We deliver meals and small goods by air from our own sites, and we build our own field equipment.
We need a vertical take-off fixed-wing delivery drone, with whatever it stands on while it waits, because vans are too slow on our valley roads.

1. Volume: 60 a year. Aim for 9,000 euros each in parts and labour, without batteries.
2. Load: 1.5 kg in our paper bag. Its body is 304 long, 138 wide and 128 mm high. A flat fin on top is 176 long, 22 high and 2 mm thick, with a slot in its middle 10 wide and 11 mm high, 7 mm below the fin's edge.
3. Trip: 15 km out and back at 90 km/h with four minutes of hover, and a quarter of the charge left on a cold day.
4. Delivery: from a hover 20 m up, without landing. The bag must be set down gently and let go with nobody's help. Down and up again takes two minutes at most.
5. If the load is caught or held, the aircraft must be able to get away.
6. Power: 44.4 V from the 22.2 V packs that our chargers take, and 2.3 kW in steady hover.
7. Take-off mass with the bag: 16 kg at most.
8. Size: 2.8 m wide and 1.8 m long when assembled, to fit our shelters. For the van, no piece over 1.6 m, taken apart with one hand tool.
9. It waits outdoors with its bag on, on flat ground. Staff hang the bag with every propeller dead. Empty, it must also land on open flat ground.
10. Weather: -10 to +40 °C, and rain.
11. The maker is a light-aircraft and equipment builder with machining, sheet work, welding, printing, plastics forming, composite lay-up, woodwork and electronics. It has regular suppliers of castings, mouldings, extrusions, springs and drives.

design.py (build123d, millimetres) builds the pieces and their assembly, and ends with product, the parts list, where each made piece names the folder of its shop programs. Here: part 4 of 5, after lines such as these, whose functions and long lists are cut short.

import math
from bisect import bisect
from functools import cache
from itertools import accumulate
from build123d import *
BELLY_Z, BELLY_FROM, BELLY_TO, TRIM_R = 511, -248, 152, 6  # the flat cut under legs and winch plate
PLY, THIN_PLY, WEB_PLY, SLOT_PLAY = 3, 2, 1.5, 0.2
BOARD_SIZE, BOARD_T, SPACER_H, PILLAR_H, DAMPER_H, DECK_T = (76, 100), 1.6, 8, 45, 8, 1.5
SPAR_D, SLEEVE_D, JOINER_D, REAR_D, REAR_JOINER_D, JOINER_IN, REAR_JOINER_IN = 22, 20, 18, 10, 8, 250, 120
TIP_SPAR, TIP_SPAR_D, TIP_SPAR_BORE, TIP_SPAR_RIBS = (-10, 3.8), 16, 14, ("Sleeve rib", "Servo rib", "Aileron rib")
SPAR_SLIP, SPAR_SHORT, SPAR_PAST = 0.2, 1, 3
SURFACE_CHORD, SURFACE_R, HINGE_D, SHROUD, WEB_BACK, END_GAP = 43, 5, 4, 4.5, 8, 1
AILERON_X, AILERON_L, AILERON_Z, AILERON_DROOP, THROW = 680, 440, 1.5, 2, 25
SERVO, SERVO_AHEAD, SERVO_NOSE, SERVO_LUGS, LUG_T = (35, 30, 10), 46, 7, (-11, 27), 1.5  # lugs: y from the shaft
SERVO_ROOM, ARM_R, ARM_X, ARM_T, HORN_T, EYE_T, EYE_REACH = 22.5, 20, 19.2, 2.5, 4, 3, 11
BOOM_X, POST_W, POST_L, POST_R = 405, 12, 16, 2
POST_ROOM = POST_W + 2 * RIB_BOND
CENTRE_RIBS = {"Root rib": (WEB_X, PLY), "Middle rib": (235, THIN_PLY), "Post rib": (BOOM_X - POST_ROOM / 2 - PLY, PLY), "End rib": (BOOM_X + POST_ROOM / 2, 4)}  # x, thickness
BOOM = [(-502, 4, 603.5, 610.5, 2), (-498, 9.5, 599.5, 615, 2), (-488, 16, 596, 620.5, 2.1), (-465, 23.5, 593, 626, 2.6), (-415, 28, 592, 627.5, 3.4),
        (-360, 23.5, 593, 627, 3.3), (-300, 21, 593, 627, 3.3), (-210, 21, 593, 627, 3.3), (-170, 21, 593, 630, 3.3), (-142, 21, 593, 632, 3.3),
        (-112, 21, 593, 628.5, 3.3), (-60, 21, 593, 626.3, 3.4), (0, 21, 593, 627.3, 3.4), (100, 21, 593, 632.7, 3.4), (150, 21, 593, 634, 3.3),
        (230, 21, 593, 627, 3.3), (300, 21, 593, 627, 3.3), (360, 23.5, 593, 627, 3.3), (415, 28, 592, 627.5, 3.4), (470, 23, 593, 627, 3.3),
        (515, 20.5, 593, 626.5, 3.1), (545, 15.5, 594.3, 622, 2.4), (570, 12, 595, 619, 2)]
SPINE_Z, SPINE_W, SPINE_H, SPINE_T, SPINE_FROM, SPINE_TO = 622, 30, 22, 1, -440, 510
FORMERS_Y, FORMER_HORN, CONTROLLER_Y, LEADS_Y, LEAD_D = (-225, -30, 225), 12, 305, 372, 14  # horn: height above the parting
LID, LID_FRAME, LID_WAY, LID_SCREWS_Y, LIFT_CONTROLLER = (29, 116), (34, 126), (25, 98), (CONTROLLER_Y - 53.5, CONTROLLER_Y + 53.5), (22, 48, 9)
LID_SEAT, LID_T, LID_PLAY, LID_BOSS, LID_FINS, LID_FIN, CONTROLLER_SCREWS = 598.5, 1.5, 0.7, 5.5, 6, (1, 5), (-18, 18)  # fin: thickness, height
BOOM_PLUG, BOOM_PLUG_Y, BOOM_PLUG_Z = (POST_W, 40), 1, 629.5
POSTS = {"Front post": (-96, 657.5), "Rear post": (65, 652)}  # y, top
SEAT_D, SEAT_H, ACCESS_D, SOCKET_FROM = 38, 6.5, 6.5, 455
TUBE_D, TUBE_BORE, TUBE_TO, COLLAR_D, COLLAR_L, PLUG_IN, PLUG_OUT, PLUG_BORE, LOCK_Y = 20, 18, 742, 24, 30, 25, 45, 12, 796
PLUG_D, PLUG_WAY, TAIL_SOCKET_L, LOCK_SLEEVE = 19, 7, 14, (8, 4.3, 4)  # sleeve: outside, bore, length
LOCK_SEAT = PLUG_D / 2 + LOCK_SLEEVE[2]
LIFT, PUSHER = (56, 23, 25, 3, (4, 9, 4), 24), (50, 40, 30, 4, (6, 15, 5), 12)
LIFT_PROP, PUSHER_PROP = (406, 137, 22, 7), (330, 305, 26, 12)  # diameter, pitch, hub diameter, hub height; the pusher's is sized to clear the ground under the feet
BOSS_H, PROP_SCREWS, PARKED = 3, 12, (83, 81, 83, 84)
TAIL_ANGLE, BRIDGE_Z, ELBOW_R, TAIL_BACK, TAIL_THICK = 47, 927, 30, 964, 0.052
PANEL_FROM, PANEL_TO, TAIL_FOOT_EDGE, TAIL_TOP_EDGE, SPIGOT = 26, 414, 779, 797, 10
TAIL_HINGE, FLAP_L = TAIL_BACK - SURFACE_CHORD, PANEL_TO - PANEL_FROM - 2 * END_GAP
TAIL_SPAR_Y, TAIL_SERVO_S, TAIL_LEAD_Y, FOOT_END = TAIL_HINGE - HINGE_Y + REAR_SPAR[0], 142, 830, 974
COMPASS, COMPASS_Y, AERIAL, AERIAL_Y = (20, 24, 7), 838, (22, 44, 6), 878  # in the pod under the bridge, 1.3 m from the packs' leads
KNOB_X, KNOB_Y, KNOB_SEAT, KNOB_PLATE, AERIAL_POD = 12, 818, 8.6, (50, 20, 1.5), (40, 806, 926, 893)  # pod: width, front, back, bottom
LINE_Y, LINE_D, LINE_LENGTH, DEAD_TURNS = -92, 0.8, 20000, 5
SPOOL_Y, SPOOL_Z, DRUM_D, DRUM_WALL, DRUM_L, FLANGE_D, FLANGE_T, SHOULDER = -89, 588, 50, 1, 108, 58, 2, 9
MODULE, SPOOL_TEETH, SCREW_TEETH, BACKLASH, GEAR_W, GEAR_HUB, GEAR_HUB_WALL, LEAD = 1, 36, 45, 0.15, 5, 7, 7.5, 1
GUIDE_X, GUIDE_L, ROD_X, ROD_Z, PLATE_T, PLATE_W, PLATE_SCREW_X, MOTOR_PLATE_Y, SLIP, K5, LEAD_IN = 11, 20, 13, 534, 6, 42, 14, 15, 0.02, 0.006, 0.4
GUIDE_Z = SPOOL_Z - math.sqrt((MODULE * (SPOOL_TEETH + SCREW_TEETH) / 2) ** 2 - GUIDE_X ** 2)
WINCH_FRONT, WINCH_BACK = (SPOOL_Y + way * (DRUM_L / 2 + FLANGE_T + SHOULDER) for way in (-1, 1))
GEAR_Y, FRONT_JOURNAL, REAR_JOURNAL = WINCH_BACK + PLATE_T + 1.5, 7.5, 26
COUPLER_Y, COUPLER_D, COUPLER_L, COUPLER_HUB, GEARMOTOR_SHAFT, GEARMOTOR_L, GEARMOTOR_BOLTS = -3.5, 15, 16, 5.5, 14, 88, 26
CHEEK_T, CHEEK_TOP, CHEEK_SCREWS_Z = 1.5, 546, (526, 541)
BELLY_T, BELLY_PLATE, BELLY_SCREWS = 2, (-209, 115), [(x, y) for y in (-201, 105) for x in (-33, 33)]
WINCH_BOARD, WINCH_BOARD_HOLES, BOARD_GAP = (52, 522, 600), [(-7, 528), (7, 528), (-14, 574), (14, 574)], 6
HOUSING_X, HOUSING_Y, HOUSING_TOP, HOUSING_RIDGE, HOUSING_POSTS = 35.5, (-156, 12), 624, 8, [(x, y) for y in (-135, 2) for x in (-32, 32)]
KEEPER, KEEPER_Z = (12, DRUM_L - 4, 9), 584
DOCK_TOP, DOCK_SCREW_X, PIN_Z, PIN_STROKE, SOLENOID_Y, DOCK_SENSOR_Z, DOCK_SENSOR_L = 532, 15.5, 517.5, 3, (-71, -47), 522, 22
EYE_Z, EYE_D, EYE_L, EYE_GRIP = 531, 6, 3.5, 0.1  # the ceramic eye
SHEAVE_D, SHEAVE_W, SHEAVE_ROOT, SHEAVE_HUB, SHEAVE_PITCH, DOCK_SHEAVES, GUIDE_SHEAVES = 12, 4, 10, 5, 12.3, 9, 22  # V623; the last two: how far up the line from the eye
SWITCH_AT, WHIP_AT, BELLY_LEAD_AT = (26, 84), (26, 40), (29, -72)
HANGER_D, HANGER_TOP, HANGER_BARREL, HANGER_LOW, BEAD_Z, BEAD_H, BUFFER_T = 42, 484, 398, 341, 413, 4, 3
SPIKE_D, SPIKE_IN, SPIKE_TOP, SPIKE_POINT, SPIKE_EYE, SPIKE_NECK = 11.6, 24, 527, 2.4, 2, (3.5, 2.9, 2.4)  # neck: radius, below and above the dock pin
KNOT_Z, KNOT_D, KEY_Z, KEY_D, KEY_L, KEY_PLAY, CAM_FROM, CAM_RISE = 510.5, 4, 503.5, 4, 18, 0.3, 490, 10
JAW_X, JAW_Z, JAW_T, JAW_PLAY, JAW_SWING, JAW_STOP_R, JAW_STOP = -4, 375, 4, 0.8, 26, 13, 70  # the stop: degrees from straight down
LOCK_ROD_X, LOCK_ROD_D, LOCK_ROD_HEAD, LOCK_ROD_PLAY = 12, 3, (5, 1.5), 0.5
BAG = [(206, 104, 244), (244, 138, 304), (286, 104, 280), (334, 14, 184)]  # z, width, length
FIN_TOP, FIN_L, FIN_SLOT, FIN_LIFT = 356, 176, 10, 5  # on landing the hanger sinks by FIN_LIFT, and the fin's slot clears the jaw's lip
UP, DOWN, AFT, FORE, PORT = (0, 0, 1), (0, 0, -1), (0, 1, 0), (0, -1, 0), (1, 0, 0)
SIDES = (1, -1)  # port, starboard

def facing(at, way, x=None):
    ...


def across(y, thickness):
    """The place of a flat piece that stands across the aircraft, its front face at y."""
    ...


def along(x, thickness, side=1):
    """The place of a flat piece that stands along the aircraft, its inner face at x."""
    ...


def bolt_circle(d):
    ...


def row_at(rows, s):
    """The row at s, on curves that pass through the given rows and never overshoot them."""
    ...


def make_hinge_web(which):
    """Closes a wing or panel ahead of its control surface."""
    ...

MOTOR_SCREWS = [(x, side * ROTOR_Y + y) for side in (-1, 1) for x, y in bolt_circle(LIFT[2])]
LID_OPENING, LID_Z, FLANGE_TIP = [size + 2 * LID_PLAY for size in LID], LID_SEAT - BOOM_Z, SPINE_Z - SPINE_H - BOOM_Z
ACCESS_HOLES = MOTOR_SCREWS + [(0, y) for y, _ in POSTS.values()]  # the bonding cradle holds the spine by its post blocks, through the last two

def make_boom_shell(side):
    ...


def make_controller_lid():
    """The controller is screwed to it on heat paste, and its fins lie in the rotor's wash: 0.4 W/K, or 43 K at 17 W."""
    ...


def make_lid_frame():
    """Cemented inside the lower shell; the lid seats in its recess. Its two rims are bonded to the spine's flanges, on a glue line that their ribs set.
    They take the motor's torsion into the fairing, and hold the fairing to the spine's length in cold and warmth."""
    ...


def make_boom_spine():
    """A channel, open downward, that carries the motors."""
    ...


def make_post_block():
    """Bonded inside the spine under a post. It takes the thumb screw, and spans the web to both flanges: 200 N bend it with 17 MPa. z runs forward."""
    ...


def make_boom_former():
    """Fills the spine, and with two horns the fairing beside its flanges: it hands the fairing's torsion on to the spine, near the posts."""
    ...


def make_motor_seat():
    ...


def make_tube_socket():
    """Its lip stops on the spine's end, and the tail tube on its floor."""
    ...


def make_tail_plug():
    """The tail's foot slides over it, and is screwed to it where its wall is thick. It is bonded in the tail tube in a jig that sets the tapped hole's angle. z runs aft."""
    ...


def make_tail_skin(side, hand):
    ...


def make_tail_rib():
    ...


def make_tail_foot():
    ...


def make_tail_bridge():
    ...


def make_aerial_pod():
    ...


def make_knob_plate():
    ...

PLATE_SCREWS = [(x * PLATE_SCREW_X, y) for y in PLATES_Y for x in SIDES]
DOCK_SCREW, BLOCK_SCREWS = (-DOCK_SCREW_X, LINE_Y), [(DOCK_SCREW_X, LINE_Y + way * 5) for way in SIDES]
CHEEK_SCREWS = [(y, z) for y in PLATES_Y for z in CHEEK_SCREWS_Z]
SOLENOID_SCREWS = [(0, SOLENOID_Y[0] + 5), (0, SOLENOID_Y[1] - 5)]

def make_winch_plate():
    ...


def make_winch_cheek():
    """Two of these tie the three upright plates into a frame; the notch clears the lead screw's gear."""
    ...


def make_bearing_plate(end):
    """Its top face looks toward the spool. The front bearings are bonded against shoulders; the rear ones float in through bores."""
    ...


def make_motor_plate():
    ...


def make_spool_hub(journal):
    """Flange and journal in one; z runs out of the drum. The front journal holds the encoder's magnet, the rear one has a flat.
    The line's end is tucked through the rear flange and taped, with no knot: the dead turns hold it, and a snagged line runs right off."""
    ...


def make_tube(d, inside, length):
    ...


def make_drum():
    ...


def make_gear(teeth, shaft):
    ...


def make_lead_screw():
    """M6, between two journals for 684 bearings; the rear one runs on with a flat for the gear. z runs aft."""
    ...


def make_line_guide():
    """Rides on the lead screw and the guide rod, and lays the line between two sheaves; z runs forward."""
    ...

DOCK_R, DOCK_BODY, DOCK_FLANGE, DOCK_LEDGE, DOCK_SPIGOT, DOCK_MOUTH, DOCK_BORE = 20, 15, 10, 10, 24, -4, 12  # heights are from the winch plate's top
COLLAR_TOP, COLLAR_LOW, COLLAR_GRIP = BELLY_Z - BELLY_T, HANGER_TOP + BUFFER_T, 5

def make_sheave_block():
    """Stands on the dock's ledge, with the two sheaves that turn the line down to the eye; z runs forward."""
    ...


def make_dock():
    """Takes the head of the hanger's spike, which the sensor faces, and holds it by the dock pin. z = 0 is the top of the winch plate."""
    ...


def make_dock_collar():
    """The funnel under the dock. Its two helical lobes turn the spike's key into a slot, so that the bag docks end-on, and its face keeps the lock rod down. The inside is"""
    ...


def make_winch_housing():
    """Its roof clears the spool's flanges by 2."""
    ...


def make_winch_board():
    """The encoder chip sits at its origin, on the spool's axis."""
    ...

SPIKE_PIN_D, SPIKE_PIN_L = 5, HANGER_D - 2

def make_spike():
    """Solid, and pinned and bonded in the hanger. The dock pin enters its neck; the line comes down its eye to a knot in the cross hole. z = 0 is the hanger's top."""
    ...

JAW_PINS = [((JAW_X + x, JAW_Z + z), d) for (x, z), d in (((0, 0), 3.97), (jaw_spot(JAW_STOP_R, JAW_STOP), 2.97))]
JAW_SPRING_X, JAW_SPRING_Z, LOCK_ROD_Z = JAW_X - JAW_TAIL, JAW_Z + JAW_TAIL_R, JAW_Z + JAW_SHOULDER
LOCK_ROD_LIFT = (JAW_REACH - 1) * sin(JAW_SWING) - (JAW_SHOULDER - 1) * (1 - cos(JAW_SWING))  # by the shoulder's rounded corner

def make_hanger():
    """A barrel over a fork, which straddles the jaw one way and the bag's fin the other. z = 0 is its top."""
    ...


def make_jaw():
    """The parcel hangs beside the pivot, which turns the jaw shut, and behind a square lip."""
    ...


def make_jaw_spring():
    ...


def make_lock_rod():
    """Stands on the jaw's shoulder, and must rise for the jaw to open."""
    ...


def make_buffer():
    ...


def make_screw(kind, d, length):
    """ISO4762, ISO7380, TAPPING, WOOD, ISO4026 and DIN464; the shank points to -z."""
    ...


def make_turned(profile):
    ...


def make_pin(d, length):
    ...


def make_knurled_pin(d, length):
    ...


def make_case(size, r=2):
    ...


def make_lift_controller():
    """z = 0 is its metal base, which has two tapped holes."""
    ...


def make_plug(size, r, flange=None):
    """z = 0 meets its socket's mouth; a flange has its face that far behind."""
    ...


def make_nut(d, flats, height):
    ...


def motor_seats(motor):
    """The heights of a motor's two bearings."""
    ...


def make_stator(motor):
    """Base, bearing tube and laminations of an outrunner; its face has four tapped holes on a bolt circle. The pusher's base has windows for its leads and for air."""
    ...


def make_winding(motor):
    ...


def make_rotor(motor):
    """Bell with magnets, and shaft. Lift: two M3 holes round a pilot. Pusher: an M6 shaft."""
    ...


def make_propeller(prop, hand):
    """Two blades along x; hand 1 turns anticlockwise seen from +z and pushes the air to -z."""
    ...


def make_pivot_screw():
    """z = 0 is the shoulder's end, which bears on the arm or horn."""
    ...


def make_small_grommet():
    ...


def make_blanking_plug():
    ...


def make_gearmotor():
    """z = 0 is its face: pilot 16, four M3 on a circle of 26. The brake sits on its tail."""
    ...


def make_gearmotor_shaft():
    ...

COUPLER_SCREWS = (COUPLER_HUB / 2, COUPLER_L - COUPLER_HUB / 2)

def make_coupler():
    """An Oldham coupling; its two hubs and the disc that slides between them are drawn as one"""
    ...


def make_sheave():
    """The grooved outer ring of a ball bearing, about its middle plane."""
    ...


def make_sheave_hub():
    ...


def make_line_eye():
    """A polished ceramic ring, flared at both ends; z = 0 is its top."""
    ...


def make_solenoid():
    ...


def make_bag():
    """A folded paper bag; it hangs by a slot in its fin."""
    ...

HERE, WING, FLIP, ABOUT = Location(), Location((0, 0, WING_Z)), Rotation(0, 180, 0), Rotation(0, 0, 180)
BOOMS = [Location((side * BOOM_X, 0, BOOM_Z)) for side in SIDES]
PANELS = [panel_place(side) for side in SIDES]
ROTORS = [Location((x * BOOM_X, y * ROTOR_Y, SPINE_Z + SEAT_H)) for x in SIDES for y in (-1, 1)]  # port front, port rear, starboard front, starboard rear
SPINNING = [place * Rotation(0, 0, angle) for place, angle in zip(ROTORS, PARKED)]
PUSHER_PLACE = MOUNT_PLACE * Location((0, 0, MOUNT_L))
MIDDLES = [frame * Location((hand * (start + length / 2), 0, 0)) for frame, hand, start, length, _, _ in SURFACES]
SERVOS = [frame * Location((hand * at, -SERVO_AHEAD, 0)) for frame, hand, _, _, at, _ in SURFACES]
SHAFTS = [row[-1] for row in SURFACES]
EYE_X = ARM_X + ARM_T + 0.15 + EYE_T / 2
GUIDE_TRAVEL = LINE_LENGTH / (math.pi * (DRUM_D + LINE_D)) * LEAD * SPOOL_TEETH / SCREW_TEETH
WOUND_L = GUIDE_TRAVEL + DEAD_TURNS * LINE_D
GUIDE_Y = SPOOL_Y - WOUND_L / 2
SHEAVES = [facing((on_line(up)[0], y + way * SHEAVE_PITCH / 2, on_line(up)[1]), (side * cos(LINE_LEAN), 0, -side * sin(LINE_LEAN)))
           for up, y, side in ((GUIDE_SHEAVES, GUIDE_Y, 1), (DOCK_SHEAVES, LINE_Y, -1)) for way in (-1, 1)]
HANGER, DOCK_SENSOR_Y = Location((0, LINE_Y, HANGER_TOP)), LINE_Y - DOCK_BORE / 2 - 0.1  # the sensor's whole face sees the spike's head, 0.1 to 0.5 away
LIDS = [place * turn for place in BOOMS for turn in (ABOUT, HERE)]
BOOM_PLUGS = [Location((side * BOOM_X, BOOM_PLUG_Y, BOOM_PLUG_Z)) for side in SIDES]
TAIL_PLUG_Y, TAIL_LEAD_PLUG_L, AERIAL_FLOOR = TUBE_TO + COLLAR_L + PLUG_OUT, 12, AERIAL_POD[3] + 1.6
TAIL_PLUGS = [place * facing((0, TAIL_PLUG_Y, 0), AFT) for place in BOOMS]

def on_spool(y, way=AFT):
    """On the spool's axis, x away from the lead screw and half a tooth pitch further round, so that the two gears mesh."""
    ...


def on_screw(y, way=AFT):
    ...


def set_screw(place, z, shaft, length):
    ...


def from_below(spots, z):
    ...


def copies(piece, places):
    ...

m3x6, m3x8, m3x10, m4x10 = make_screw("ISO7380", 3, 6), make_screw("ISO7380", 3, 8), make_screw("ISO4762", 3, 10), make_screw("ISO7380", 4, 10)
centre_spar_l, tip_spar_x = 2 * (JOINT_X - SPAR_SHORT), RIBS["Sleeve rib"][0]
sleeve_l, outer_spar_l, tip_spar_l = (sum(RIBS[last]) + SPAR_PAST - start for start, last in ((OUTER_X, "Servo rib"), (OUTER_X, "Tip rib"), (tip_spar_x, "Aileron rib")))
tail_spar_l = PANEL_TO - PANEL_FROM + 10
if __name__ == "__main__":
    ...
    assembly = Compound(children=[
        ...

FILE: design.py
        *copies(make_pivot_screw(), [place * facing((shaft * (ARM_X + ARM_T), y, -ARM_R), (shaft, 0, 0)) for place, shaft in zip(SERVOS, SHAFTS) for y in (0, SERVO_AHEAD)]),  # Pivot screw

        *copies(make_boom_shell(1), BOOMS),  # Boom shell upper
        *copies(make_boom_shell(-1), BOOMS),  # Boom shell lower
        *copies(make_boom_spine(), [Location((side * BOOM_X, 0, SPINE_Z)) for side in SIDES]),  # Boom spine
        *copies(make_boom_former(), [place * across(y, PLY) for place in BOOMS for y in FORMERS_Y]),  # Boom former
        *copies(make_plug((*BOOM_PLUG, 31.5), 4, BOOM_PLUG_Z - SPINE_Z + SPINE_T), BOOM_PLUGS),  # Boom plug
        *copies(make_lid_frame(), LIDS),  # Lid frame
        *copies(make_controller_lid(), LIDS),  # Controller lid
        *copies(make_screw("TAPPING", 2.2, 6.5), [place * facing((0, y, LID_Z - LID_T), DOWN) for place in LIDS for y in LID_SCREWS_Y]),  # Lid screw
        *copies(make_post_block(), [Location((side * BOOM_X, 0, SPINE_Z - SPINE_T)) * across(y - POST_L / 2, POST_L) for side in SIDES for y, _ in POSTS.values()]),  # Post block
        *copies(make_screw("DIN464", 4, 45), [Location((side * BOOM_X, *POSTS["Front post"])) for side in SIDES]),  # Front boom screw
        *copies(make_screw("DIN464", 4, 40), [Location((side * BOOM_X, *POSTS["Rear post"])) for side in SIDES]),  # Rear boom screw
        *copies(make_lift_controller(), [place * Location((0, CONTROLLER_Y, LID_Z)) for place in LIDS]),  # Lift controller
        *copies(make_screw("ISO4762", 2, 5), [place * facing((0, CONTROLLER_Y + y, LID_Z - LID_T), DOWN) for place in LIDS for y in CONTROLLER_SCREWS]),  # Controller screw
        *copies(make_motor_seat(), [place * Location((0, 0, -SEAT_H)) for place in ROTORS]),  # Motor seat
        *copies(make_stator(LIFT), ROTORS),  # Lift stator
        *copies(make_winding(LIFT), ROTORS),  # Lift winding
        *copies(make_tube(LIFT[4][1], LIFT[4][0] + 0.06, LIFT[4][2]), [place * Location((0, 0, z)) for place in ROTORS for z in motor_seats(LIFT)]),  # Lift bearing
        *copies(make_rotor(LIFT), SPINNING),  # Lift rotor
        *copies(make_screw("ISO4762", 3, 12), from_below([(side * BOOM_X + x, y) for side in SIDES for x, y in MOTOR_SCREWS], SPINE_Z - SPINE_T)),  # Motor screw
        *copies(make_blanking_plug(), [facing((side * BOOM_X + x, y, row_at(BOOM, y)[1] - 0.05), DOWN) for side in SIDES for x, y in ACCESS_HOLES]),  # Blanking plug
        *copies(make_propeller(LIFT_PROP, -1), [SPINNING[k] * Location((0, 0, LIFT[1] + BOSS_H)) for k in (0, 3)]),  # Propeller clockwise
        *copies(make_propeller(LIFT_PROP, 1), [SPINNING[k] * Location((0, 0, LIFT[1] + BOSS_H)) for k in (1, 2)]),  # Propeller anticlockwise
        *copies(make_screw("ISO7380", 3, 12), [place * Location((side * PROP_SCREWS / 2, 0, LIFT[1] + BOSS_H + LIFT_PROP[3])) for place in SPINNING for side in SIDES]),  # Propeller screw
        *copies(make_turned([(6, -2.5), (LEAD_D / 2, -2.5), (LEAD_D / 2, 0), (8.5, 0), (8.5, 1), (7.5, 1.8), (6, 1.8)]), [Location((x * BOOM_X, y * LEADS_Y, row_at(BOOM, LEADS_Y)[2] + 0.05)) for x in SIDES for y in (-1, 1)]),  # Grommet
        *copies(make_tube_socket(), [place * across(SOCKET_FROM, SPINE_TO - SOCKET_FROM) for place in BOOMS]),  # Tube socket
        *copies(make_tube(TUBE_D, TUBE_BORE, TUBE_TO - SOCKET_FROM), [place * facing((0, SOCKET_FROM, 0), AFT) for place in BOOMS]),  # Tail tube
        *copies(make_tail_plug(), [panel * facing((0, TUBE_TO, 0), AFT, (-side, 0, 0)) for panel, side in zip(PANELS, SIDES)]),  # Tail plug
        *copies(make_turned([(0, -TAIL_SOCKET_L), (PLUG_BORE / 2 - 0.1, -TAIL_SOCKET_L), (PLUG_BORE / 2 - 0.1, 0), (4, 0), (4, -8), (0, -8)]), TAIL_PLUGS),  # Tail lead socket
        *copies(make_turned([(0, -8), (3.6, -8), (4, -7.5), (4, 0), (5.5, 0), (5.5, TAIL_LEAD_PLUG_L - 3), (4, TAIL_LEAD_PLUG_L), (0, TAIL_LEAD_PLUG_L)]), TAIL_PLUGS),  # Tail lead plug

        *copies(make_tail_foot(), [PANELS[0] * FLIP, PANELS[1]]),  # Tail foot
        *copies(make_tube(*LOCK_SLEEVE), [panel * facing((side * PLUG_D / 2, LOCK_Y, 0), (side, 0, 0)) for panel, side in zip(PANELS, SIDES)]),  # Tail screw sleeve
        *copies(m4x10, [panel * facing((side * LOCK_SEAT, LOCK_Y, 0), (side, 0, 0)) for panel, side in zip(PANELS, SIDES)]),  # Tail screw
        PANELS[0] * make_tail_skin(1, -1),  # Tail skin outer port-1
        PANELS[0] * make_tail_skin(-1, -1),  # Tail skin inner port-1
        PANELS[1] * make_tail_skin(1, 1),  # Tail skin outer starboard-1
        PANELS[1] * make_tail_skin(-1, 1),  # Tail skin inner starboard-1
        *copies(make_tube(REAR_D, REAR_JOINER_D, tail_spar_l), [panel * facing((-side * (PANEL_FROM - 5.5), TAIL_SPAR_Y, 0), (-side, 0, 0)) for panel, side in zip(PANELS, SIDES)]),  # Tail spar
        *copies(make_tail_rib(), [panel * along(TAIL_SERVO_S + SERVO_ROOM, THIN_PLY, -side) for panel, side in zip(PANELS, SIDES)]),  # Tail rib
        *copies(make_hinge_web("flap"), [place * across(TAIL_HINGE - WEB_BACK - WEB_PLY, WEB_PLY) for place in (PANELS[0] * FLIP, PANELS[1])]),  # Flap web
        HERE * make_tail_bridge(),  # Tail bridge-1
        HERE * make_aerial_pod(),  # Aerial pod-1
        Location((0, AERIAL_Y, AERIAL_FLOOR)) * make_case(AERIAL),  # Modem aerial-1
        Location((0, COMPASS_Y, AERIAL_FLOOR)) * make_case(COMPASS),  # Compass-1
        Location((0, KNOB_Y, BRIDGE_Z + KNOB_SEAT)) * make_knob_plate(),  # Knob plate-1
        *copies(make_screw("DIN464", 4, 25), [Location((side * KNOB_X, KNOB_Y, BRIDGE_Z + KNOB_SEAT + KNOB_PLATE[2])) for side in SIDES]),  # Aerial pod screw

        Location((0, 0, BELLY_Z - BELLY_T)) * make_winch_plate(),  # Winch plate-1
        *copies(m3x6, from_below(BELLY_SCREWS, BELLY_Z - BELLY_T)),  # Winch plate screw
        facing((0, WINCH_FRONT - PLATE_T, 0), AFT, (-1, 0, 0)) * make_bearing_plate(1),  # Front bearing plate-1
        across(WINCH_BACK, PLATE_T) * make_bearing_plate(-1),  # Rear bearing plate-1
        across(MOTOR_PLATE_Y, PLATE_T) * make_motor_plate(),  # Motor plate-1
        *copies(m3x8, from_below(PLATE_SCREWS, BELLY_Z - BELLY_T)),  # Bearing plate screw
        *copies(make_winch_cheek(), [along(PLATE_W / 2, CHEEK_T, side) for side in SIDES]),  # Winch cheek
        *copies(m3x8, [facing((side * (PLATE_W / 2 + CHEEK_T), y, z), (side, 0, 0)) for side in SIDES for y, z in CHEEK_SCREWS]),  # Cheek screw
        on_spool(SPOOL_Y - DRUM_L / 2) * make_drum(),  # Drum-1
        on_spool(GUIDE_Y) * make_tube(DRUM_D + 2 * LINE_D, DRUM_D, WOUND_L),  # Wound line-1
        on_spool(SPOOL_Y - DRUM_L / 2, FORE) * make_spool_hub(FRONT_JOURNAL),  # Front spool hub-1
        on_spool(SPOOL_Y + DRUM_L / 2) * make_spool_hub(REAR_JOURNAL),  # Rear spool hub-1
        on_spool(WINCH_FRONT - FRONT_JOURNAL + 1.5, FORE) * make_tube(4, 0, 3),  # Encoder magnet-1
        *copies(make_tube(8.2, 6, 5), [on_spool(WINCH_FRONT, FORE), on_spool(WINCH_BACK)]),  # Spool bearing inner
        *copies(make_tube(13, 8.6, 5), [on_spool(WINCH_FRONT, FORE), on_spool(WINCH_BACK)]),  # Spool bearing outer
        *copies(make_tube(5.6, 4, 4), [on_screw(WINCH_FRONT, FORE), on_screw(WINCH_BACK)]),  # Screw bearing inner
        *copies(make_tube(9, 6, 4), [on_screw(WINCH_FRONT, FORE), on_screw(WINCH_BACK)]),  # Screw bearing outer
        on_screw(0) * make_lead_screw(),  # Lead screw-1
        facing((-ROD_X, WINCH_FRONT - 4, ROD_Z), AFT) * make_pin(4, WINCH_BACK - WINCH_FRONT + 8),  # Guide rod-1
        across(GUIDE_Y - GUIDE_L / 2, GUIDE_L) * make_line_guide(),  # Line guide-1
        *copies(make_sheave(), SHEAVES),  # Sheave
        *copies(make_sheave_hub(), SHEAVES),  # Sheave hub
        *copies(make_screw("ISO7380", 3, 10), [place * Location((0, 0, SHEAVE_HUB / 2)) for place in SHEAVES]),  # Sheave screw
        on_spool(GEAR_Y) * make_gear(SPOOL_TEETH, 6),  # Spool gear-1
        on_screw(GEAR_Y) * make_gear(SCREW_TEETH, 4),  # Screw gear-1
        on_spool(COUPLER_Y) * make_coupler(),  # Coupler-1
        *copies(make_screw("ISO4026", 3, 8), [set_screw(place, GEAR_W + GEAR_HUB / 2, shaft, 8) for place, shaft in ((on_spool(GEAR_Y), 6), (on_screw(GEAR_Y), 4))]),  # Gear set screw
        *copies(make_screw("ISO4026", 3, 5), [set_screw(on_spool(COUPLER_Y), z, 6, 5) for z in COUPLER_SCREWS]),  # Coupler set screw
        facing((0, MOTOR_PLATE_Y + PLATE_T, SPOOL_Z), FORE, PORT) * make_gearmotor(),  # Winch motor-1
        on_spool(MOTOR_PLATE_Y + PLATE_T, FORE) * make_gearmotor_shaft(),  # Winch motor shaft-1
        *copies(m3x10, [facing((x, MOTOR_PLATE_Y, SPOOL_Z + z), FORE) for x, z in bolt_circle(GEARMOTOR_BOLTS)]),  # Winch motor screw
        facing((0, WINCH_FRONT - PLATE_T - BOARD_GAP, SPOOL_Z), FORE, PORT) * make_winch_board(),  # Winch board-1
        *copies(make_tube(5, 2.7, BOARD_GAP), [facing((x, WINCH_FRONT - PLATE_T, z), FORE) for x, z in WINCH_BOARD_HOLES]),  # Winch board spacer
        *copies(make_screw("ISO4762", 2.5, 12), [facing((x, WINCH_FRONT - PLATE_T - BOARD_GAP - BOARD_T, z), FORE) for x, z in WINCH_BOARD_HOLES]),  # Winch board screw
        HERE * make_winch_housing(),  # Winch housing-1
        Location((HOUSING_X - KEEPER[0] / 2, SPOOL_Y, KEEPER_Z)) * make_case(KEEPER, 0.5),  # Line keeper-1
        *copies(make_screw("TAPPING", 2.9, 9.5), from_below(HOUSING_POSTS, BELLY_Z - BELLY_T)),  # Housing screw
        Location((0, LINE_Y, BELLY_Z)) * make_dock(),  # Dock-1
        Location((0, LINE_Y, 0)) * make_dock_collar(),  # Dock collar-1
        from_below([DOCK_SCREW], COLLAR_TOP - COLLAR_GRIP)[0] * make_screw("ISO7380", 3, 16),  # Dock screw-1
        Location((0, LINE_Y, DOCK_TOP)) * make_line_eye(),  # Line eye-1
        across(LINE_Y - GUIDE_L / 2, GUIDE_L) * make_sheave_block(),  # Sheave block-1
        *copies(make_screw("ISO7380", 3, 25), from_below(BLOCK_SCREWS, COLLAR_TOP - COLLAR_GRIP)),  # Sheave block screw

        facing((0, DOCK_SENSOR_Y, DOCK_SENSOR_Z), FORE) * make_pin(4, DOCK_SENSOR_L),  # Dock sensor-1
        facing((0, LINE_Y - DOCK_R, DOCK_SENSOR_Z), FORE, PORT) * make_nut(4, 6, 2),  # Dock sensor nut-1
        HERE * make_solenoid(),  # Dock solenoid-1
        facing((0, LINE_Y + 3.8, PIN_Z), AFT) * make_pin(4, SOLENOID_Y[0] + 14 - LINE_Y - 3.8),  # Dock pin-1
        *copies(make_screw("ISO4762", 2, 5), from_below(SOLENOID_SCREWS, BELLY_Z - BELLY_T)),  # Solenoid screw
        facing((*SWITCH_AT, BELLY_Z - BELLY_T), DOWN) * make_turned([(0, -20), (6, -20), (6, 0), (7.5, 0), (7.5, 6), (5, 6), (5, 9), (0, 9)]),  # Arming switch-1
        Location((*SWITCH_AT, BELLY_Z)) * make_nut(12, 14, 2.5),  # Switch nut-1
        facing((*WHIP_AT, BELLY_Z - BELLY_T), DOWN) * make_turned([(0, -10), (3.15, -10), (3.15, 0), (5, 0), (5, 4), (3, 6), (0, 6)]),  # Radio aerial-1
        Location((*WHIP_AT, BELLY_Z)) * make_nut(6.3, 8, 2),  # Aerial nut-1
        facing((*BELLY_LEAD_AT, BELLY_Z - BELLY_T), DOWN) * make_small_grommet(),  # Belly grommet-1

        HANGER * make_hanger(),  # Hanger-1
        HANGER * make_spike(),  # Spike-1
        HANGER * facing((0, -SPIKE_PIN_L / 2, -SPIKE_IN / 2), AFT) * make_pin(SPIKE_PIN_D, SPIKE_PIN_L),  # Spike pin-1
        facing((-KEY_L / 2, LINE_Y, KEY_Z), PORT) * make_pin(KEY_D, KEY_L),  # Spike key-1
        HANGER * make_buffer(),  # Buffer-1
        facing((JAW_X, LINE_Y + JAW_T / 2, JAW_Z), FORE, PORT) * make_jaw(),  # Jaw-1
        facing((JAW_X, LINE_Y - 10, JAW_Z), AFT) * make_knurled_pin(4, 20),  # Jaw pivot-1
        facing((JAW_PINS[1][0][0], LINE_Y - 10, JAW_PINS[1][0][1]), AFT) * make_knurled_pin(3, 20),  # Jaw stop-1
        Location((JAW_SPRING_X, LINE_Y, JAW_SPRING_Z)) * make_jaw_spring(),  # Jaw spring-1
        Location((LOCK_ROD_X, LINE_Y, LOCK_ROD_Z)) * make_lock_rod(),  # Lock rod-1
        Location((0, LINE_Y, 0)) * make_bag(),  # Parcel-1
    ])

    TEAL, WHITE, BLACK, YELLOW, CARBON = "#0e8585 plastic", "#f2f2f0 plastic", "#17181a plastic", "#f2b01e plastic", "#1c1d20 plastic"
    ALLOY, SHEET, PAINTED = "aluminium 6061-T6", "aluminium 5052-H32", "#0e8585 paint"
    MADE = [
        ("pine", "#8a6a3c paint", "Stand post port, Stand post starboard, Stand post rear, Stand rail port, Stand rail starboard, Back beam, Back lip, Front sill, Side sill, Back sill"),
        ("pine", "pine", "Side lip"),
        ("spruce", "spruce", "Battery rail"),
        ("ASA", TEAL, "Pod port, Pod starboard, Battery hatch, Avionics hatch, Wing skin upper port, Wing skin lower port, Wing skin upper starboard, Wing skin lower starboard, "
                      "Aileron skin, Flap skin, Tail skin outer port, Tail skin inner port, Tail skin outer starboard, Tail skin inner starboard, "
                      "Joint rib, Sleeve rib, Servo rib, Aileron rib, Tip rib, Aileron web, Hinge lug, Surface rib, Tail rib, Flap web"),
        ("ASA", WHITE, "Centre skin upper, Centre skin lower, Centre rib, Root rib, Middle rib, Front stiffener, Rear stiffener, Boom shell upper, Boom shell lower, Lid frame"),
        ("resin", YELLOW, "Nose cone"),
        ("ASA", BLACK, "Front latch block, Rear latch block, Horn, Tube socket, Aerial pod, Hanger"),
        ("PETG", BLACK, "Winch housing"),
        ("resin", TEAL, "Tip cap port, Tip cap starboard, Tail bridge, Root blend upper port, Root blend lower port, Root blend upper starboard, Root blend lower starboard"),
        ("resin", "#b4b8ba plastic", "Outlet cowl"),
        ("resin", WHITE, "Tail foot"),
        ("resin", BLACK, "Mast, Sensor pot, Servo cover, Dock collar"),
        ("plywood", "plywood", "Nose ring, Sensor bulkhead, Front bulkhead, Main bulkhead, Leg bulkhead, Rear bulkhead, Tail bulkhead, Side web, Bay floor, Plug shelf, Battery hatch keel, Avionics hatch keel, "
                               "Post rib, End rib, Boom former"),
        ("PC", "clear", "Battery tray"),
        ("phenolic laminate", BLACK, "Avionics tray, Knob plate"),
        ("rubber", "black rubber", "Buffer, Battery pad"),
        ("acetal (POM)", WHITE, "Spool gear, Screw gear, Line guide, Dock"),
        (SHEET, "aluminium", "Firewall, Heat spreader, Fuse panel, Boom spine, Servo frame, Winch cheek"),
        (SHEET, "#1b1c1e paint", "Winch plate"),
        ("aluminium 7075-T6", PAINTED, "Leg"),
        ("aluminium 6063-T6", "#f2f2f0 paint", "Controller lid"),
        (ALLOY, "#1b1c1e paint", "Latch cup, Motor seat, Tail plug, Pusher mount"),
        (ALLOY, "aluminium", "Front leg plate, Rear leg plate, Front post, Rear post, Latch tongue, Front bearing plate, Rear bearing plate, Motor plate, Drum, Front spool hub, Rear spool hub, "
                             "Post block, Sheave block, Mount hub, Spike, Jaw"),
        ("stainless steel 304", "steel", "Jaw spring, Lock rod"),
        ("brass C360", "brass", "Lead screw"),
        ("FR4", "green", "Power board, Winch board")]
    # Screws in metal are set with thread locker; those that the crew undoes (latches, tail, thumb screws) have a nylon patch
    STANDARD = {
        "Stand screw": "WOOD 4x60", "Beam screw": "WOOD 4x70", "Sill screw": "WOOD 4x80", "Back lip screw": "WOOD 3x50", "Side lip screw": "WOOD 3x35", "Tray screw": "WOOD 2.5x10", "Leg screw": "ISO7380 M4x10",
        "Latch screw": "ISO7380 M4x8", "Insert M4": "INSERT M4x6", "Cone screw": "TAPPING 2.9x9.5", "Rangefinder screw": "TAPPING 2.2x9.5", "Spacer screw": "ISO7380 M3x6",
        "Avionics tray screw": "ISO7380 M3x6", "Pusher screw": "ISO7380 M4x8", "Servo screw": "ISO4762 M2x10", "Pushrod": "ROD M2x36", "Controller screw": "ISO4762 M2x5", "Motor screw": "ISO4762 M3x12",
        "Propeller screw": "ISO7380 M3x12", "Pushrod nut": "ISO4032 M2", "Horn insert": "INSERT M2x4", "Tail screw": "ISO7380 M4x10", "Winch plate screw": "ISO7380 M3x6", "Bearing plate screw": "ISO7380 M3x8",
        "Spool bearing inner": "BEARING 686", "Spool bearing outer": "BEARING 686", "Screw bearing inner": "BEARING 684", "Screw bearing outer": "BEARING 684",
        "Gear set screw": "ISO4026 M3x8", "Coupler set screw": "ISO4026 M3x5", "Winch motor screw": "ISO4762 M3x10", "Winch board screw": "ISO4762 M2.5x12", "Housing screw": "TAPPING 2.9x9.5", "Dock screw": "ISO7380 M3x16",
        "Solenoid screw": "ISO4762 M2x5", "Lid screw": "TAPPING 2.2x6.5", "Pack socket screw": "ISO7380 M3x10", "Pack socket nut": "ISO4032 M3", "Fuse panel screw": "TAPPING 2.9x9.5",
        "Mount hub screw": "ISO7380 M3x10", "Pusher mount screw": "ISO7380 M3x8", "Post pin": "ISO2338 3x20", "Cheek screw": "ISO7380 M3x8",
        "Sheave screw": "ISO7380 M3x10", "Sheave block screw": "ISO7380 M3x25", "Spike pin": f"ISO2338 {SPIKE_PIN_D}x{SPIKE_PIN_L}", "Spike key": f"ISO2338 {KEY_D}x{KEY_L}"}
    COARSE = {2: 0.4, 3: 0.5, 4: 0.7, 6: 1}

    def thread(male, d, start, end, pitch=None):
        return {"male": male, "d": d, "pitch": pitch or COARSE[d], "from": list(start), "to": list(end)}

    def taps(d, spots, start, end):
        return [thread(False, d, (x, y, start), (x, y, end)) for x, y in spots]

    def stud(d, start, end, pitch=None):
        return [thread(True, d, (0, 0, start), (0, 0, end), pitch)]

    def unit(name, material, finish, grams, threads=None):
        return {"bought": name, "material": material, "finish": finish, "grams": round(grams, 1), **({"threads": threads} if threads else {})}

    def carbon(d, inside, length):
        kind = f"tube {d:g} x {inside:g}" if inside else f"rod {d:g}"
        return unit(f"carbon fibre {kind}, {length:g} long", "carbon fibre", CARBON, 1.55e-3 * math.pi / 4 * (d * d - inside * inside) * length)

    def thumb_screw(length, material, grams):
        return unit(f"DIN 464 knurled thumb screw M4x{length}, with nylon patch", material, "#1b1c1e paint", grams, stud(4, 0, -length))

    LIFT_MOTOR, PUSHER_MOTOR = "brushless outrunner motor 5008, 280 rpm/V, 44.4 V 1200 W", "brushless outrunner motor 4125, 230 rpm/V, 44.4 V 1800 W"
    SERVO_UNIT, SOLENOID = "digital wing servo 30 x 10 x 35, 7.4 V, 1 N m, with arm and lead socket", "pull solenoid 12 V 4 W with return spring"
    GEARMOTOR, SHEAVE = "planetary gearmotor 32 mm, 27:1, 12 V 25 W, with power-off brake 0.04 N m", "sealed V-groove ball bearing 3 x 12 x 4, with wide inner ring"
    ANODISED, STEEL, HUB_TOP = "#1b1c1e paint", "stainless steel", LIFT[1] + BOSS_H
    BOUGHT = {
        "Lift stator": unit(LIFT_MOTOR, "steel", ANODISED, 80, taps(3, bolt_circle(LIFT[2]), 0, 5)),
        "Lift winding": unit(LIFT_MOTOR, "copper", "copper", 55),
        "Lift bearing": unit(LIFT_MOTOR, "steel", "steel", 1),
        "Lift rotor": unit(LIFT_MOTOR, "steel", ANODISED, 75, taps(3, [(x * PROP_SCREWS / 2, 0) for x in SIDES], HUB_TOP, LIFT[1] - 3)),
        "Pusher stator": unit(PUSHER_MOTOR, "steel", ANODISED, 110, taps(4, bolt_circle(PUSHER[2]), 0, 5)),
        "Pusher winding": unit(PUSHER_MOTOR, "copper", "copper", 75),
        "Pusher bearing": unit(PUSHER_MOTOR, "steel", "steel", 4),
        "Pusher rotor": unit(PUSHER_MOTOR, "steel", ANODISED, 100, stud(6, PUSHER[1] + BOSS_H + 8, PUSHER[1] + BOSS_H + PUSHER_PROP[3] + 10)),
        "Propeller clockwise": unit("carbon propeller 16 x 5.4 inch, clockwise", "carbon fibre", CARBON, 28),
        "Propeller anticlockwise": unit("carbon propeller 16 x 5.4 inch, anticlockwise", "carbon fibre", CARBON, 28),
        "Pusher propeller": unit("carbon propeller 13 x 12 inch", "carbon fibre", CARBON, 28),
        "Spinner nut": unit("spinner nut M6", "aluminium", "aluminium", 18, taps(6, [(0, 0)], 0, 12)),
        "Lift controller": unit("brushless speed controller 12S 40 A, on a metal base, with bullet plugs", "aluminium", ANODISED, 45, taps(2, [(0, y) for y in CONTROLLER_SCREWS], 0, 5)),
        "Pusher controller": unit("brushless speed controller 12S 60 A, with bullet plugs", "aluminium", ANODISED, 65),
        "Battery pack": unit("lithium polymer battery 6S 22.2 V 16 Ah, with protection and thermistor", "plastic", "#2a3038 plastic", 1900),
        "Pack socket": unit("QS8 anti-spark connector 180 A, flanged fixed half", "nylon", BLACK, 16),
        "Pack plug": unit("QS8 anti-spark connector 180 A, free half", "nylon", BLACK, 13),
        "Main fuse": unit("covered fuse holder 58 V: MIDI fuse 150 A and, from its inlet, a 10 A way", "nylon", BLACK, 32),
        "Main switch": unit("solid-state main switch 100 V 200 A, soft start, with enable loop and Hall current sensor", "aluminium", ANODISED, 55),
        "Battery strap": {**unit("hook and loop battery strap 20 wide", "webbing", "black fabric", 8), "flexible": True},
        "Battery hatch seal": unit("EPDM sponge cord 5 mm, 860 long", "foam", "black rubber", 6),
        "Avionics hatch seal": unit("EPDM sponge cord 5 mm, 475 long", "foam", "black rubber", 3),
        "Servo": unit(SERVO_UNIT, "aluminium", ANODISED, 26),
        "Servo arm": unit(SERVO_UNIT, "aluminium", "aluminium", 2, [thread(False, 2, (ARM_X + ARM_T, 0, -ARM_R), (ARM_X, 0, -ARM_R))]),
        "Rod end": unit("rod end M2, 3 mm eye", "nylon", BLACK, 0.5, [thread(False, 2, (0, EYE_REACH, 0), (0, EYE_REACH - 7, 0))]),
        "Pivot screw": unit("shoulder screw 3 x 3.3, M2", STEEL, "steel", 0.4, stud(2, 0, -HORN_T)),
        "Main spar": carbon(SPAR_D, JOINER_D, centre_spar_l),
        "Rear spar": carbon(REAR_D, REAR_JOINER_D, centre_spar_l),
        "Spar sleeve": carbon(SLEEVE_D, JOINER_D, sleeve_l),
        "Outer spar": carbon(REAR_D, REAR_JOINER_D, outer_spar_l),
        "Tip spar": carbon(TIP_SPAR_D, TIP_SPAR_BORE, tip_spar_l),
        "Rib spacer": carbon(REAR_D + 2, REAR_D + SPAR_SLIP, POST_ROOM),
        "Main joiner": carbon(JOINER_D - 0.1, JOINER_D - 3, 2 * JOINER_IN),
        "Rear joiner": carbon(REAR_JOINER_D - 0.1, REAR_JOINER_D - 2, 2 * REAR_JOINER_IN),
        "Tail tube": carbon(TUBE_D, TUBE_BORE, TUBE_TO - SOCKET_FROM),
        "Tail spar": carbon(REAR_D, REAR_JOINER_D, tail_spar_l),
        "Aileron hinge rod": carbon(HINGE_D, 0, AILERON_L + 12),
        "Flap hinge rod": carbon(HINGE_D, 0, FLAP_L + 12),
        "Wing socket": unit("keyed 6-pole wing socket 5 A", "nylon", "#2f8a3a plastic", 2),
        "Wing plug": unit("keyed 6-pole wing plug 5 A", "nylon", "#2f8a3a plastic", 2),
        "Boom socket": unit("blind-mate socket, floating: 4 poles 45 A, 12 signal, 1 coaxial", "nylon", BLACK, 12),
        "Boom plug": unit("blind-mate plug: 4 poles 45 A, 12 signal, 1 coaxial", "nylon", BLACK, 14),
        "Tail lead socket": unit("keyed round socket 12 mm: 7 poles 3 A, 1 coaxial", "nylon", BLACK, 2),
        "Tail lead plug": unit("keyed round push-pull plug: 7 poles 3 A, 1 coaxial", "nylon", BLACK, 2),
        "Front boom screw": thumb_screw(45, STEEL, 11), "Rear boom screw": thumb_screw(40, STEEL, 10.5), "Aerial pod screw": thumb_screw(25, "aluminium", 4),
        "Tail screw sleeve": unit("round spacer 4.3 x 8 x 4", STEEL, "steel", 1.1),
        "Hinge bush": unit("flanged dry-running polymer bush 4 x 5.5 x 4", "nylon", "#55585c plastic", 0.1),
        "Grommet": unit("rubber grommet for a 14 mm hole", "rubber", "black rubber", 0.5),
        **{name: unit("rubber grommet for a 7 mm hole", "rubber", "black rubber", 0.2) for name in ("Firewall grommet", "Mount grommet", "Belly grommet")},
        "Blanking plug": unit("rubber blanking plug for a 6.5 mm hole", "rubber", "black rubber", 0.2),
        "Breather": unit("self-adhesive membrane vent 18 mm", "plastic", BLACK, 0.5),
        "Pitot tube": unit("pitot-static tube 5 mm", "aluminium", "aluminium", 6),
        "Airspeed sensor": unit("differential pressure airspeed sensor 5 V", "plastic", BLACK, 4),
        "Satellite receiver": unit("GNSS receiver 5 V", "plastic", BLACK, 25),
        "Compass": unit("three-axis magnetometer 5 V, CAN", "plastic", BLACK, 5),
        "Nose light": unit("navigation LED, green, 12 V 1 W", "PC", "#2ee65a plastic", 2),
        "Tip light": unit("navigation LED, red, 12 V 1 W", "PC", "#f0261e plastic", 2),
        "Rangefinder": unit("lidar rangefinder 5 V", "plastic", BLACK, 12),
        "Autopilot": unit("autopilot with two inertial units and barometer 5 V", "aluminium", "#d9661f plastic", 45),
        "Companion computer": unit("companion computer 5 V 6 W", "aluminium", ANODISED, 40),
        "Modem": unit("4G modem 5 V", "aluminium", "aluminium", 18),
        "Radio receiver": unit("radio control receiver 5 V, with normally closed cut-off relay", "plastic", BLACK, 9),
        "Modem aerial": unit("4G patch antenna", "plastic", BLACK, 9),
        "Radio aerial": unit("stub antenna with SMA bulkhead thread", "brass", BLACK, 5, stud(6.3, 0, -10, 0.7)),
        "Aerial nut": unit("SMA bulkhead nut", "brass", "brass", 0.5, [thread(False, 6.3, (0, 0, 0), (0, 0, 2), 0.7)]),
        "Arming switch": unit("latching push switch 12 mm, 36 V 2 A", STEEL, "#c0281e plastic", 9, stud(12, 0, -12, 0.75)),
        "Switch nut": unit("panel nut M12 x 0.75", STEEL, "steel", 1, [thread(False, 12, (0, 0, 0), (0, 0, 2.5), 0.75)]),
        "Board spacer": unit(f"hexagon spacer M3 x {SPACER_H}", "aluminium", "aluminium", 0.4, taps(3, [(0, 0)], 0, SPACER_H)),
        "Tray pillar": unit(f"hexagon spacer M3 x {PILLAR_H}, male and female", "aluminium", "aluminium", 2.5, taps(3, [(0, 0)], PILLAR_H, PILLAR_H - 8) + stud(3, 0, -4.5)),
        "Tray damper": unit("silicone gel mount 8 x 8, 3 N/mm, M3 male and female", "steel", "black rubber", 1.5, taps(3, [(0, 0)], DAMPER_H, DAMPER_H - 5) + stud(3, 0, -5)),
        "Winch motor": unit(GEARMOTOR, "steel", "steel", 195, taps(3, bolt_circle(GEARMOTOR_BOLTS), 0, -7)),
        "Winch motor shaft": unit(GEARMOTOR, "steel", "steel", 6),
        "Coupler": unit("Oldham coupling 15 x 16, bores 6, 3 N m", STEEL, "steel", 15, [thread(False, 3, (COUPLER_D / 2, 0, z), (3, 0, z)) for z in COUPLER_SCREWS]),
        "Encoder magnet": unit("encoder magnet 4 x 3, NdFeB N42, diametrically magnetised", "steel", "steel", 0.3),
        "Sheave": unit(SHEAVE, STEEL, "steel", 2),
        "Sheave hub": unit(SHEAVE, STEEL, "steel", 0.5),
        "Line eye": unit("polished alumina eyelet 2 x 6 x 3.5", "ceramic", WHITE, 0.3),
        "Line keeper": unit("self-adhesive sponge strip 12 x 9, 104 long", "foam", "black rubber", 1),
        "Dock sensor nut": unit("lock nut M4 x 0.5, 6 across flats", STEEL, "steel", 0.3, [thread(False, 4, (0, 0, 0), (0, 0, 2), 0.5)]),
        "Dock sensor": unit("inductive proximity switch M4 x 0.5, all metals, range 1 mm, 12 V NPN", STEEL, "steel", 3, stud(4, 0, DOCK_SENSOR_L, 0.5)),
        "Wound line": unit("braided polyethylene line 0.8 mm, 900 N", "fabric", "#e8e4d0 fabric", 9),
        "Guide rod": unit("ground rod 4 h6", STEEL, "steel", 12),
        "Winch board spacer": unit("round spacer 2.7 x 5 x 6", "nylon", WHITE, 0.1),
        "Dock solenoid": unit(SOLENOID, "steel", "zinc steel", 18, taps(2, SOLENOID_SCREWS, BELLY_Z, BELLY_Z + 3.5)),
        "Dock pin": unit(SOLENOID, "steel", "steel", 3),
        "Jaw pivot": unit("dowel pin 4 x 20, knurled at one end", STEEL, "steel", 2),
        "Jaw stop": unit("dowel pin 3 x 20, knurled at one end", STEEL, "steel", 1.1),
        "Parcel": {**unit("paper delivery bag, filled", "card", "#8a5638 paint", 1500), "prop": True}}
    pieces = {name: {"folder": name.lower().replace(" ", "_"), "material": material, "finish": finish} for material, finish, names in MADE for name in names.split(", ")}
    pieces["Lead screw"]["threads"] = stud(6, WINCH_FRONT, WINCH_BACK)
    pieces.update({name: {"bought": size} for name, size in STANDARD.items()}, **BOUGHT)

    def of(names, *numbers):
        """Copies by their numbers; the first copy if none is given."""
        return [f"{name}-{k}" for name in names.split(", ") for k in numbers or (1,)]

    def run(first, count):
        return range(first, first + count)

    def join(kind, these, those):
        return [[a, b, kind] for a in these for b in those]

    def put(names, way=None, travel=40, **words):
        return {"put": names, **({"from": [round(v, 4) for v in way], "travel": travel} if way is not None else {}), **words}

    def group(name, steps, way, travel=60, **words):
        return [{"group": name, "steps": steps}, put(["@" + name], way, travel, **words)]

    def spot(place, point=(0, 0, 0)):
        return [round(v, 3) for v in (place * Location(point)).position]

    def toward(place, way):
        return [round(v, 6) for v in (place * Location(way)).position - place.position]

    def members(steps):
        return [name for step in steps for name in (members(step["steps"]) if "group" in step else step["put"]) if name[0] != "@"]

    HANDS, STARBOARD = list(zip((1, 2), SIDES, ("port", "starboard"))), (-1, 0, 0)
    POD_HALVES, CENTRE_SKINS = of("Pod port, Pod starboard"), of("Centre skin upper, Centre skin lower")
    BULKHEADS = of("Nose ring, Sensor bulkhead, Front bulkhead, Main bulkhead, Leg bulkhead, Rear bulkhead, Tail bulkhead, Firewall")
    joins = [
        *join("glue", POD_HALVES[:1], POD_HALVES[1:]),
        *join("glue", POD_HALVES, BULKHEADS + CENTRE_SKINS + of("Mast, Sensor pot, Outlet cowl, Battery hatch seal, Avionics hatch seal") + of("Breather", 1, 2)),
        *(pair for *_, hand in HANDS for half in ("upper", "lower") for pair in join("glue", of(f"Root blend {half} {hand}"), of(f"Centre skin {half}, Pod {hand}"))),
        *join("press", of("Winch plate"), of("Belly grommet")),
        *join("glue", of("Side web", 1, 2), of("Main bulkhead, Leg bulkhead, Rear bulkhead, Centre skin lower")),
        *join("glue", of("Battery rail", 1, 2), of("Front bulkhead, Main bulkhead, Front leg plate")),
        *join("glue", of("Main bulkhead"), of("Front leg plate, Front latch block, Fuse panel")), *join("glue", of("Leg bulkhead"), of("Rear leg plate")),
        *join("glue", of("Front bulkhead"), of("Plug shelf, Fuse panel")), *join("glue", of("Sensor bulkhead"), of("Plug shelf")), *([*of("Pack socket, Pack plug", k), "press"] for k in (1, 2)),
        *join("glue", of("Rear bulkhead"), of("Rear leg plate, Rear latch block, Bay floor")),
        *join("glue", of("Tail bulkhead"), of("Bay floor, Heat spreader")),
        *join("glue", of("Heat spreader"), of("Firewall, Pusher controller")), *join("press", of("Firewall"), of("Firewall grommet", 1, 2, 3)),
        *join("press", of("Pusher mount"), of("Mount grommet", 1, 2, 3)),
        *join("glue", of("Battery hatch"), of("Battery hatch keel, Latch cup")),
        *join("glue", of("Avionics hatch"), of("Avionics hatch keel") + of("Latch cup", 2)),
        *join("press", of("Front latch block"), of("Insert M4")), *join("press", of("Rear latch block"), of("Insert M4", 2)),
        *join("press", of("Aerial pod"), of("Insert M4", 3, 4)),
        *join("glue", of("Nose cone"), of("Pitot tube")), *join("glue", of("Sensor bulkhead"), of("Airspeed sensor")),
        *join("glue", of("Mast"), of("Satellite receiver, Nose light")), *join("glue", of("Wing skin upper port"), of("Tip light")),
        *join("glue", of("Avionics tray"), of("Autopilot, Companion computer, Modem, Radio receiver")), *join("glue", of("Aerial pod"), of("Modem aerial, Compass")),
        *join("tie", of("Battery strap", 1, 2), of("Battery pack", 1, 2)), *join("glue", of("Battery tray"), of("Battery pad")),
        *join("glue", CENTRE_SKINS[:1], CENTRE_SKINS[1:]),
        *join("glue", CENTRE_SKINS, of("Centre rib, Front stiffener, Rear stiffener") + of(", ".join(CENTRE_RIBS) + ", Front post, Rear post", 1, 2)), *join("glue", of("Centre rib"), of("Main spar, Rear spar")),
        *join("glue", of("Front stiffener, Rear stiffener"), of("Centre rib") + of("Root rib, Middle rib, Post rib", 1, 2)),
        *join("glue", of("Drum"), of("Front spool hub, Rear spool hub")), *join("glue", of("Front spool hub"), of("Encoder magnet")), *join("linked", of("Drum"), of("Wound line")),
        *join("press", of("Front spool hub"), of("Spool bearing inner")), *join("press", of("Rear spool hub"), of("Spool bearing inner", 2)),
        *join("press", of("Lead screw"), of("Screw bearing inner", 1, 2)),
        *join("glue", of("Front bearing plate"), of("Spool bearing outer, Screw bearing outer")), *join("press", of("Front bearing plate"), of("Guide rod")),
        *join("press", of("Dock"), of("Line eye")), *join("glue", of("Winch housing"), of("Line keeper")),
        *join("glue", of("Hanger"), of("Buffer, Spike")), *join("press", of("Hanger"), of("Jaw pivot, Jaw stop, Spike pin")), *join("press", of("Spike"), of("Spike key"))]
    bodies, joints, loops, drives = {}, [], [], []

    def hinge(name, on, parts, at, axis, **words):
        bodies[name] = parts
        joints.append({"name": name, "type": "hinge", "on": on, "moves": name, "at": list(at), "axis": list(axis), **words})

    def motor(kind, k):
        return of(f"{kind} stator, {kind} winding, {kind} rotor", k) + of(f"{kind} bearing", 2 * k - 1, 2 * k)

    def surface(k):
        """The steps that build control surface k aside. Its rod is bonded in the rib at the horn, and slides in the others."""
        skins, rod = (of("Aileron skin", 2 * k - 1, 2 * k), of("Aileron hinge rod", k)) if k < 3 else (of("Flap skin", 2 * k - 5, 2 * k - 4), of("Flap hinge rod", k - 2))
        place, inner = MIDDLES[k - 1], of("Surface rib", *run(3 * k - 2, 3), *(run(11 + 2 * k, 2) if k < 3 else ()))
        lug = group(f"hinge lug {k}", [put(of("Hinge lug", k)), put(of("Hinge bush", 3 * k - 1), (SIDES[k - 1], 0, 0), 10)], toward(place, UP)) if k < 3 else []
        joins.extend(join("glue", inner, skins) + join("glue", inner[1:2], rod) + join("glue", skins[1:], skins[:1] + of("Horn", k)) + join("press", of("Horn", k), of("Horn insert", k)))
        return [put(skins[1:]), put(inner, toward(place, UP)), *lug, put(rod, toward(place, PORT), 480), put(skins[:1], toward(place, UP)), put(of("Horn", k), toward(place, DOWN)),
                put(of("Horn insert", k), toward(place, (SHAFTS[k - 1], 0, 0)), 10)]

    def linkage(k):
        """The steps that fit servo k and its pushrod."""
        place, ends, nuts = SERVOS[k - 1], of("Rod end", 2 * k - 1, 2 * k), of("Pushrod nut", 2 * k - 1, 2 * k)
        out, sideways = toward(place, DOWN), toward(place, (SHAFTS[k - 1], 0, 0))
        return [put(of("Servo, Servo arm", k), out), put(of("Servo cover", k), out), put(of("Servo screw", 2 * k - 1, 2 * k), out),
                *group(f"pushrod {k}", [put(of("Pushrod", k)), put(nuts[:1], toward(place, FORE), 12), put(nuts[1:], toward(place, AFT), 12),
                                        put(ends[:1], toward(place, FORE), 12), put(ends[1:], toward(place, AFT), 12)], out),
                put(of("Pivot screw", 2 * k - 1, 2 * k), sideways, 10)]

    ROTOR_NAMES = ["port front rotor", "port rear rotor", "starboard front rotor", "starboard rear rotor"]
    SURFACE_NAMES = ["port aileron", "starboard aileron", "port flap", "starboard flap"]
    PROPELLERS = ["Propeller clockwise-1", "Propeller anticlockwise-1", "Propeller anticlockwise-2", "Propeller clockwise-2"]
    SURFACE_STEPS = [surface(k) for k in run(1, 4)]
    # At 9000 rpm a lift rotor gives 50 N for 1.1 N m and 1200 W: all four lift 1.4 times the loaded aircraft
    for k, (name, place, propeller) in enumerate(zip(ROTOR_NAMES, ROTORS, PROPELLERS), 1):
        hinge(name, "airframe", [propeller, *of("Lift rotor", k), *of("Propeller screw", 2 * k - 1, 2 * k)], spot(place, (0, 0, LIFT[1] / 2)), UP)
        drives.append({"joint": name, "by": of("Lift stator, Lift rotor", k), "rated": 0.9, "peak": 1.3, "speed": 54000})
    hinge("pusher", "airframe", of("Pusher rotor, Pusher propeller, Spinner nut"), spot(PUSHER_PLACE, (0, 0, PUSHER[1] / 2)), AFT)
    drives.append({"joint": "pusher", "by": of("Pusher stator, Pusher rotor"), "rated": 1.2, "peak": 2, "speed": 54000})
    for k, (name, place, shaft) in enumerate(zip(SURFACE_NAMES, SERVOS, SHAFTS), 1):
        axis = toward(place, PORT)
        hinge(name + " servo", "airframe", of("Servo arm", k) + of("Pivot screw", 2 * k - 1), spot(place, (shaft * SERVO[0] / 2, 0, 0)), axis, range=[-THROW, THROW])
        hinge(name + " rod", name + " servo", of("Pushrod", k) + of("Rod end, Pushrod nut", 2 * k - 1, 2 * k), spot(place, (shaft * EYE_X, 0, -ARM_R)), axis)
        hinge(name, "airframe", [part for part in members(SURFACE_STEPS[k - 1]) if not part.startswith("Hinge")] + of("Pivot screw", 2 * k), spot(MIDDLES[k - 1]), axis)
        loops.append({"between": [name + " rod", name], "at": spot(place, (shaft * EYE_X, SERVO_AHEAD, -ARM_R)), "axis": axis})
        drives.append({"joint": name + " servo", "by": of("Servo, Servo arm", k), "rated": 0.6, "peak": 1, "speed": 200})

    PAY_OUT = math.pi * (DRUM_D + LINE_D) / 360  # line a degree of the spool
    # The wound line unwinds from the front end as it pays out, and is drawn full throughout
    hinge("spool", "airframe", of("Drum, Wound line, Front spool hub, Rear spool hub, Encoder magnet, Spool gear, Gear set screw, Coupler, Winch motor shaft") + of("Spool bearing inner, Coupler set screw", 1, 2),
          (0, SPOOL_Y, SPOOL_Z), AFT, range=[0, round(LINE_LENGTH / PAY_OUT)], after={"dock pin": PIN_STROKE})
    hinge("lead screw", "airframe", of("Lead screw, Screw gear") + of("Screw bearing inner", 1, 2) + of("Gear set screw", 2), (-GUIDE_X, SPOOL_Y, GUIDE_Z), AFT)
    bodies.update({"line guide": of("Line guide") + of("Sheave hub, Sheave screw", 1, 2), "dock pin": of("Dock pin"), "hanger": of("Hanger, Spike, Spike pin, Spike key, Buffer, Jaw pivot, Jaw stop, Jaw spring"),
                   "lock rod": of("Lock rod"), "parcel": of("Parcel")})
    joints += [{"name": "line guide", "type": "slide", "on": "airframe", "moves": "line guide", "at": [0, GUIDE_Y, GUIDE_Z], "axis": list(AFT), "range": [0, round(GUIDE_TRAVEL, 1)]},
               {"name": "dock pin", "type": "slide", "on": "airframe", "moves": "dock pin", "at": [0, SOLENOID_Y[0], PIN_Z], "axis": list(AFT), "range": [0, PIN_STROKE]},
               {"name": "line", "type": "cord", "on": "airframe", "moves": "hanger", "at": [0, LINE_Y, EYE_Z], "axis": list(DOWN), "range": [0, LINE_LENGTH]}]
    for k, place in enumerate(SHEAVES, 1):
        hinge(f"sheave {k}", "line guide" if k < 3 else "airframe", of("Sheave", k), spot(place), toward(place, UP))
    UNDOCKED, HOVER = {"dock pin": PIN_STROKE, "spool": 90}, 700
    LANDED = HOVER + BAG[0][0] - 4  # the line that sets the bag down between the stand's sills
    hinge("jaw", "hanger", of("Jaw"), (JAW_X, LINE_Y, JAW_Z), FORE, range=[0, JAW_SWING], holds_by="load", after={**UNDOCKED, "parcel": -FIN_LIFT})
    joints += [{"name": "lock rod", "type": "slide", "on": "hanger", "moves": "lock rod", "at": [LOCK_ROD_X, LINE_Y, HANGER_BARREL], "axis": list(UP), "range": [0, round(LOCK_ROD_LIFT, 1)]},
               {"name": "parcel", "type": "slide", "on": "hanger", "moves": "parcel", "at": [0, LINE_Y, FIN_TOP], "axis": list(DOWN), "range": [-FIN_LIFT, LANDED], "loose": True, "holds_by": "load",
                "after": {"climb": HOVER + 50, **UNDOCKED, "jaw": JAW_SWING}}]
    # The winch draws the hanger up against its buffer, which takes the load off the dock pin, before the solenoid pulls it
    # Without power the brake holds 42 N on the line: over twice the load, and less than the spare thrust, so that the aircraft can pull a snagged line off the drum
    drives += [{"joint": "spool", "by": of("Winch motor, Winch motor shaft"), "rated": 1, "peak": 2.1, "speed": 1100, "brake": True},
               {"joint": "dock pin", "by": of("Dock solenoid, Dock pin"), "rated": 3, "peak": 5, "speed": 60}]

    def boom(k, side):
        shells, spine, formers = of("Boom shell upper, Boom shell lower", k), of("Boom spine", k), of("Boom former", *run(3 * k - 2, 3))
        pair, tube, plugs = (2 * k - 1, 2 * k), of("Tail tube", k), of("Blanking plug", *run(10 * k - 9, 10))
        joins.extend(join("glue", spine, formers + of("Post block, Lid frame", *pair) + of("Tube socket, Boom plug", k))
                     + join("glue", shells[1:], formers + shells[:1] + of("Lid frame", *pair)) + join("glue", shells[:1], formers + of("Grommet", *pair)) + join("glue", tube, of("Tube socket, Tail plug", k))
                     + join("glue", of("Tail plug", k), of("Tail lead socket", k)) + join("press", of("Tail lead socket", k), of("Tail lead plug", k)) + join("press", shells[1:], plugs))
        return [*group(f"boom {k}", [
            put(spine), put(of("Post block", *pair), DOWN), put(formers, DOWN), put(of("Tube socket, Boom plug", k), DOWN), put(tube, AFT, 70), put(of("Tail plug", k), AFT), put(of("Tail lead socket", k), AFT),
            *group(f"boom floor {k}", [put(shells[1:]), put(of("Lid frame", *pair), UP)], DOWN), put(shells[:1], UP), put(of("Grommet", *pair), UP),
            *(step for n in pair for step in group(f"controller {n}", [put(of("Controller lid", n)), put(of("Lift controller", n), UP), put(of("Controller screw", 2 * n - 1, 2 * n), DOWN)], DOWN)),
            put(of("Lid screw", *run(4 * k - 3, 4)), DOWN), put(of("Motor seat", *pair), UP),
            *(put(motor("Lift", n), UP) for n in pair), put(of("Motor screw", *run(8 * k - 7, 8)), DOWN, 50), put(plugs, DOWN)], DOWN), put(of("Front boom screw, Rear boom screw", k), UP, 50)]
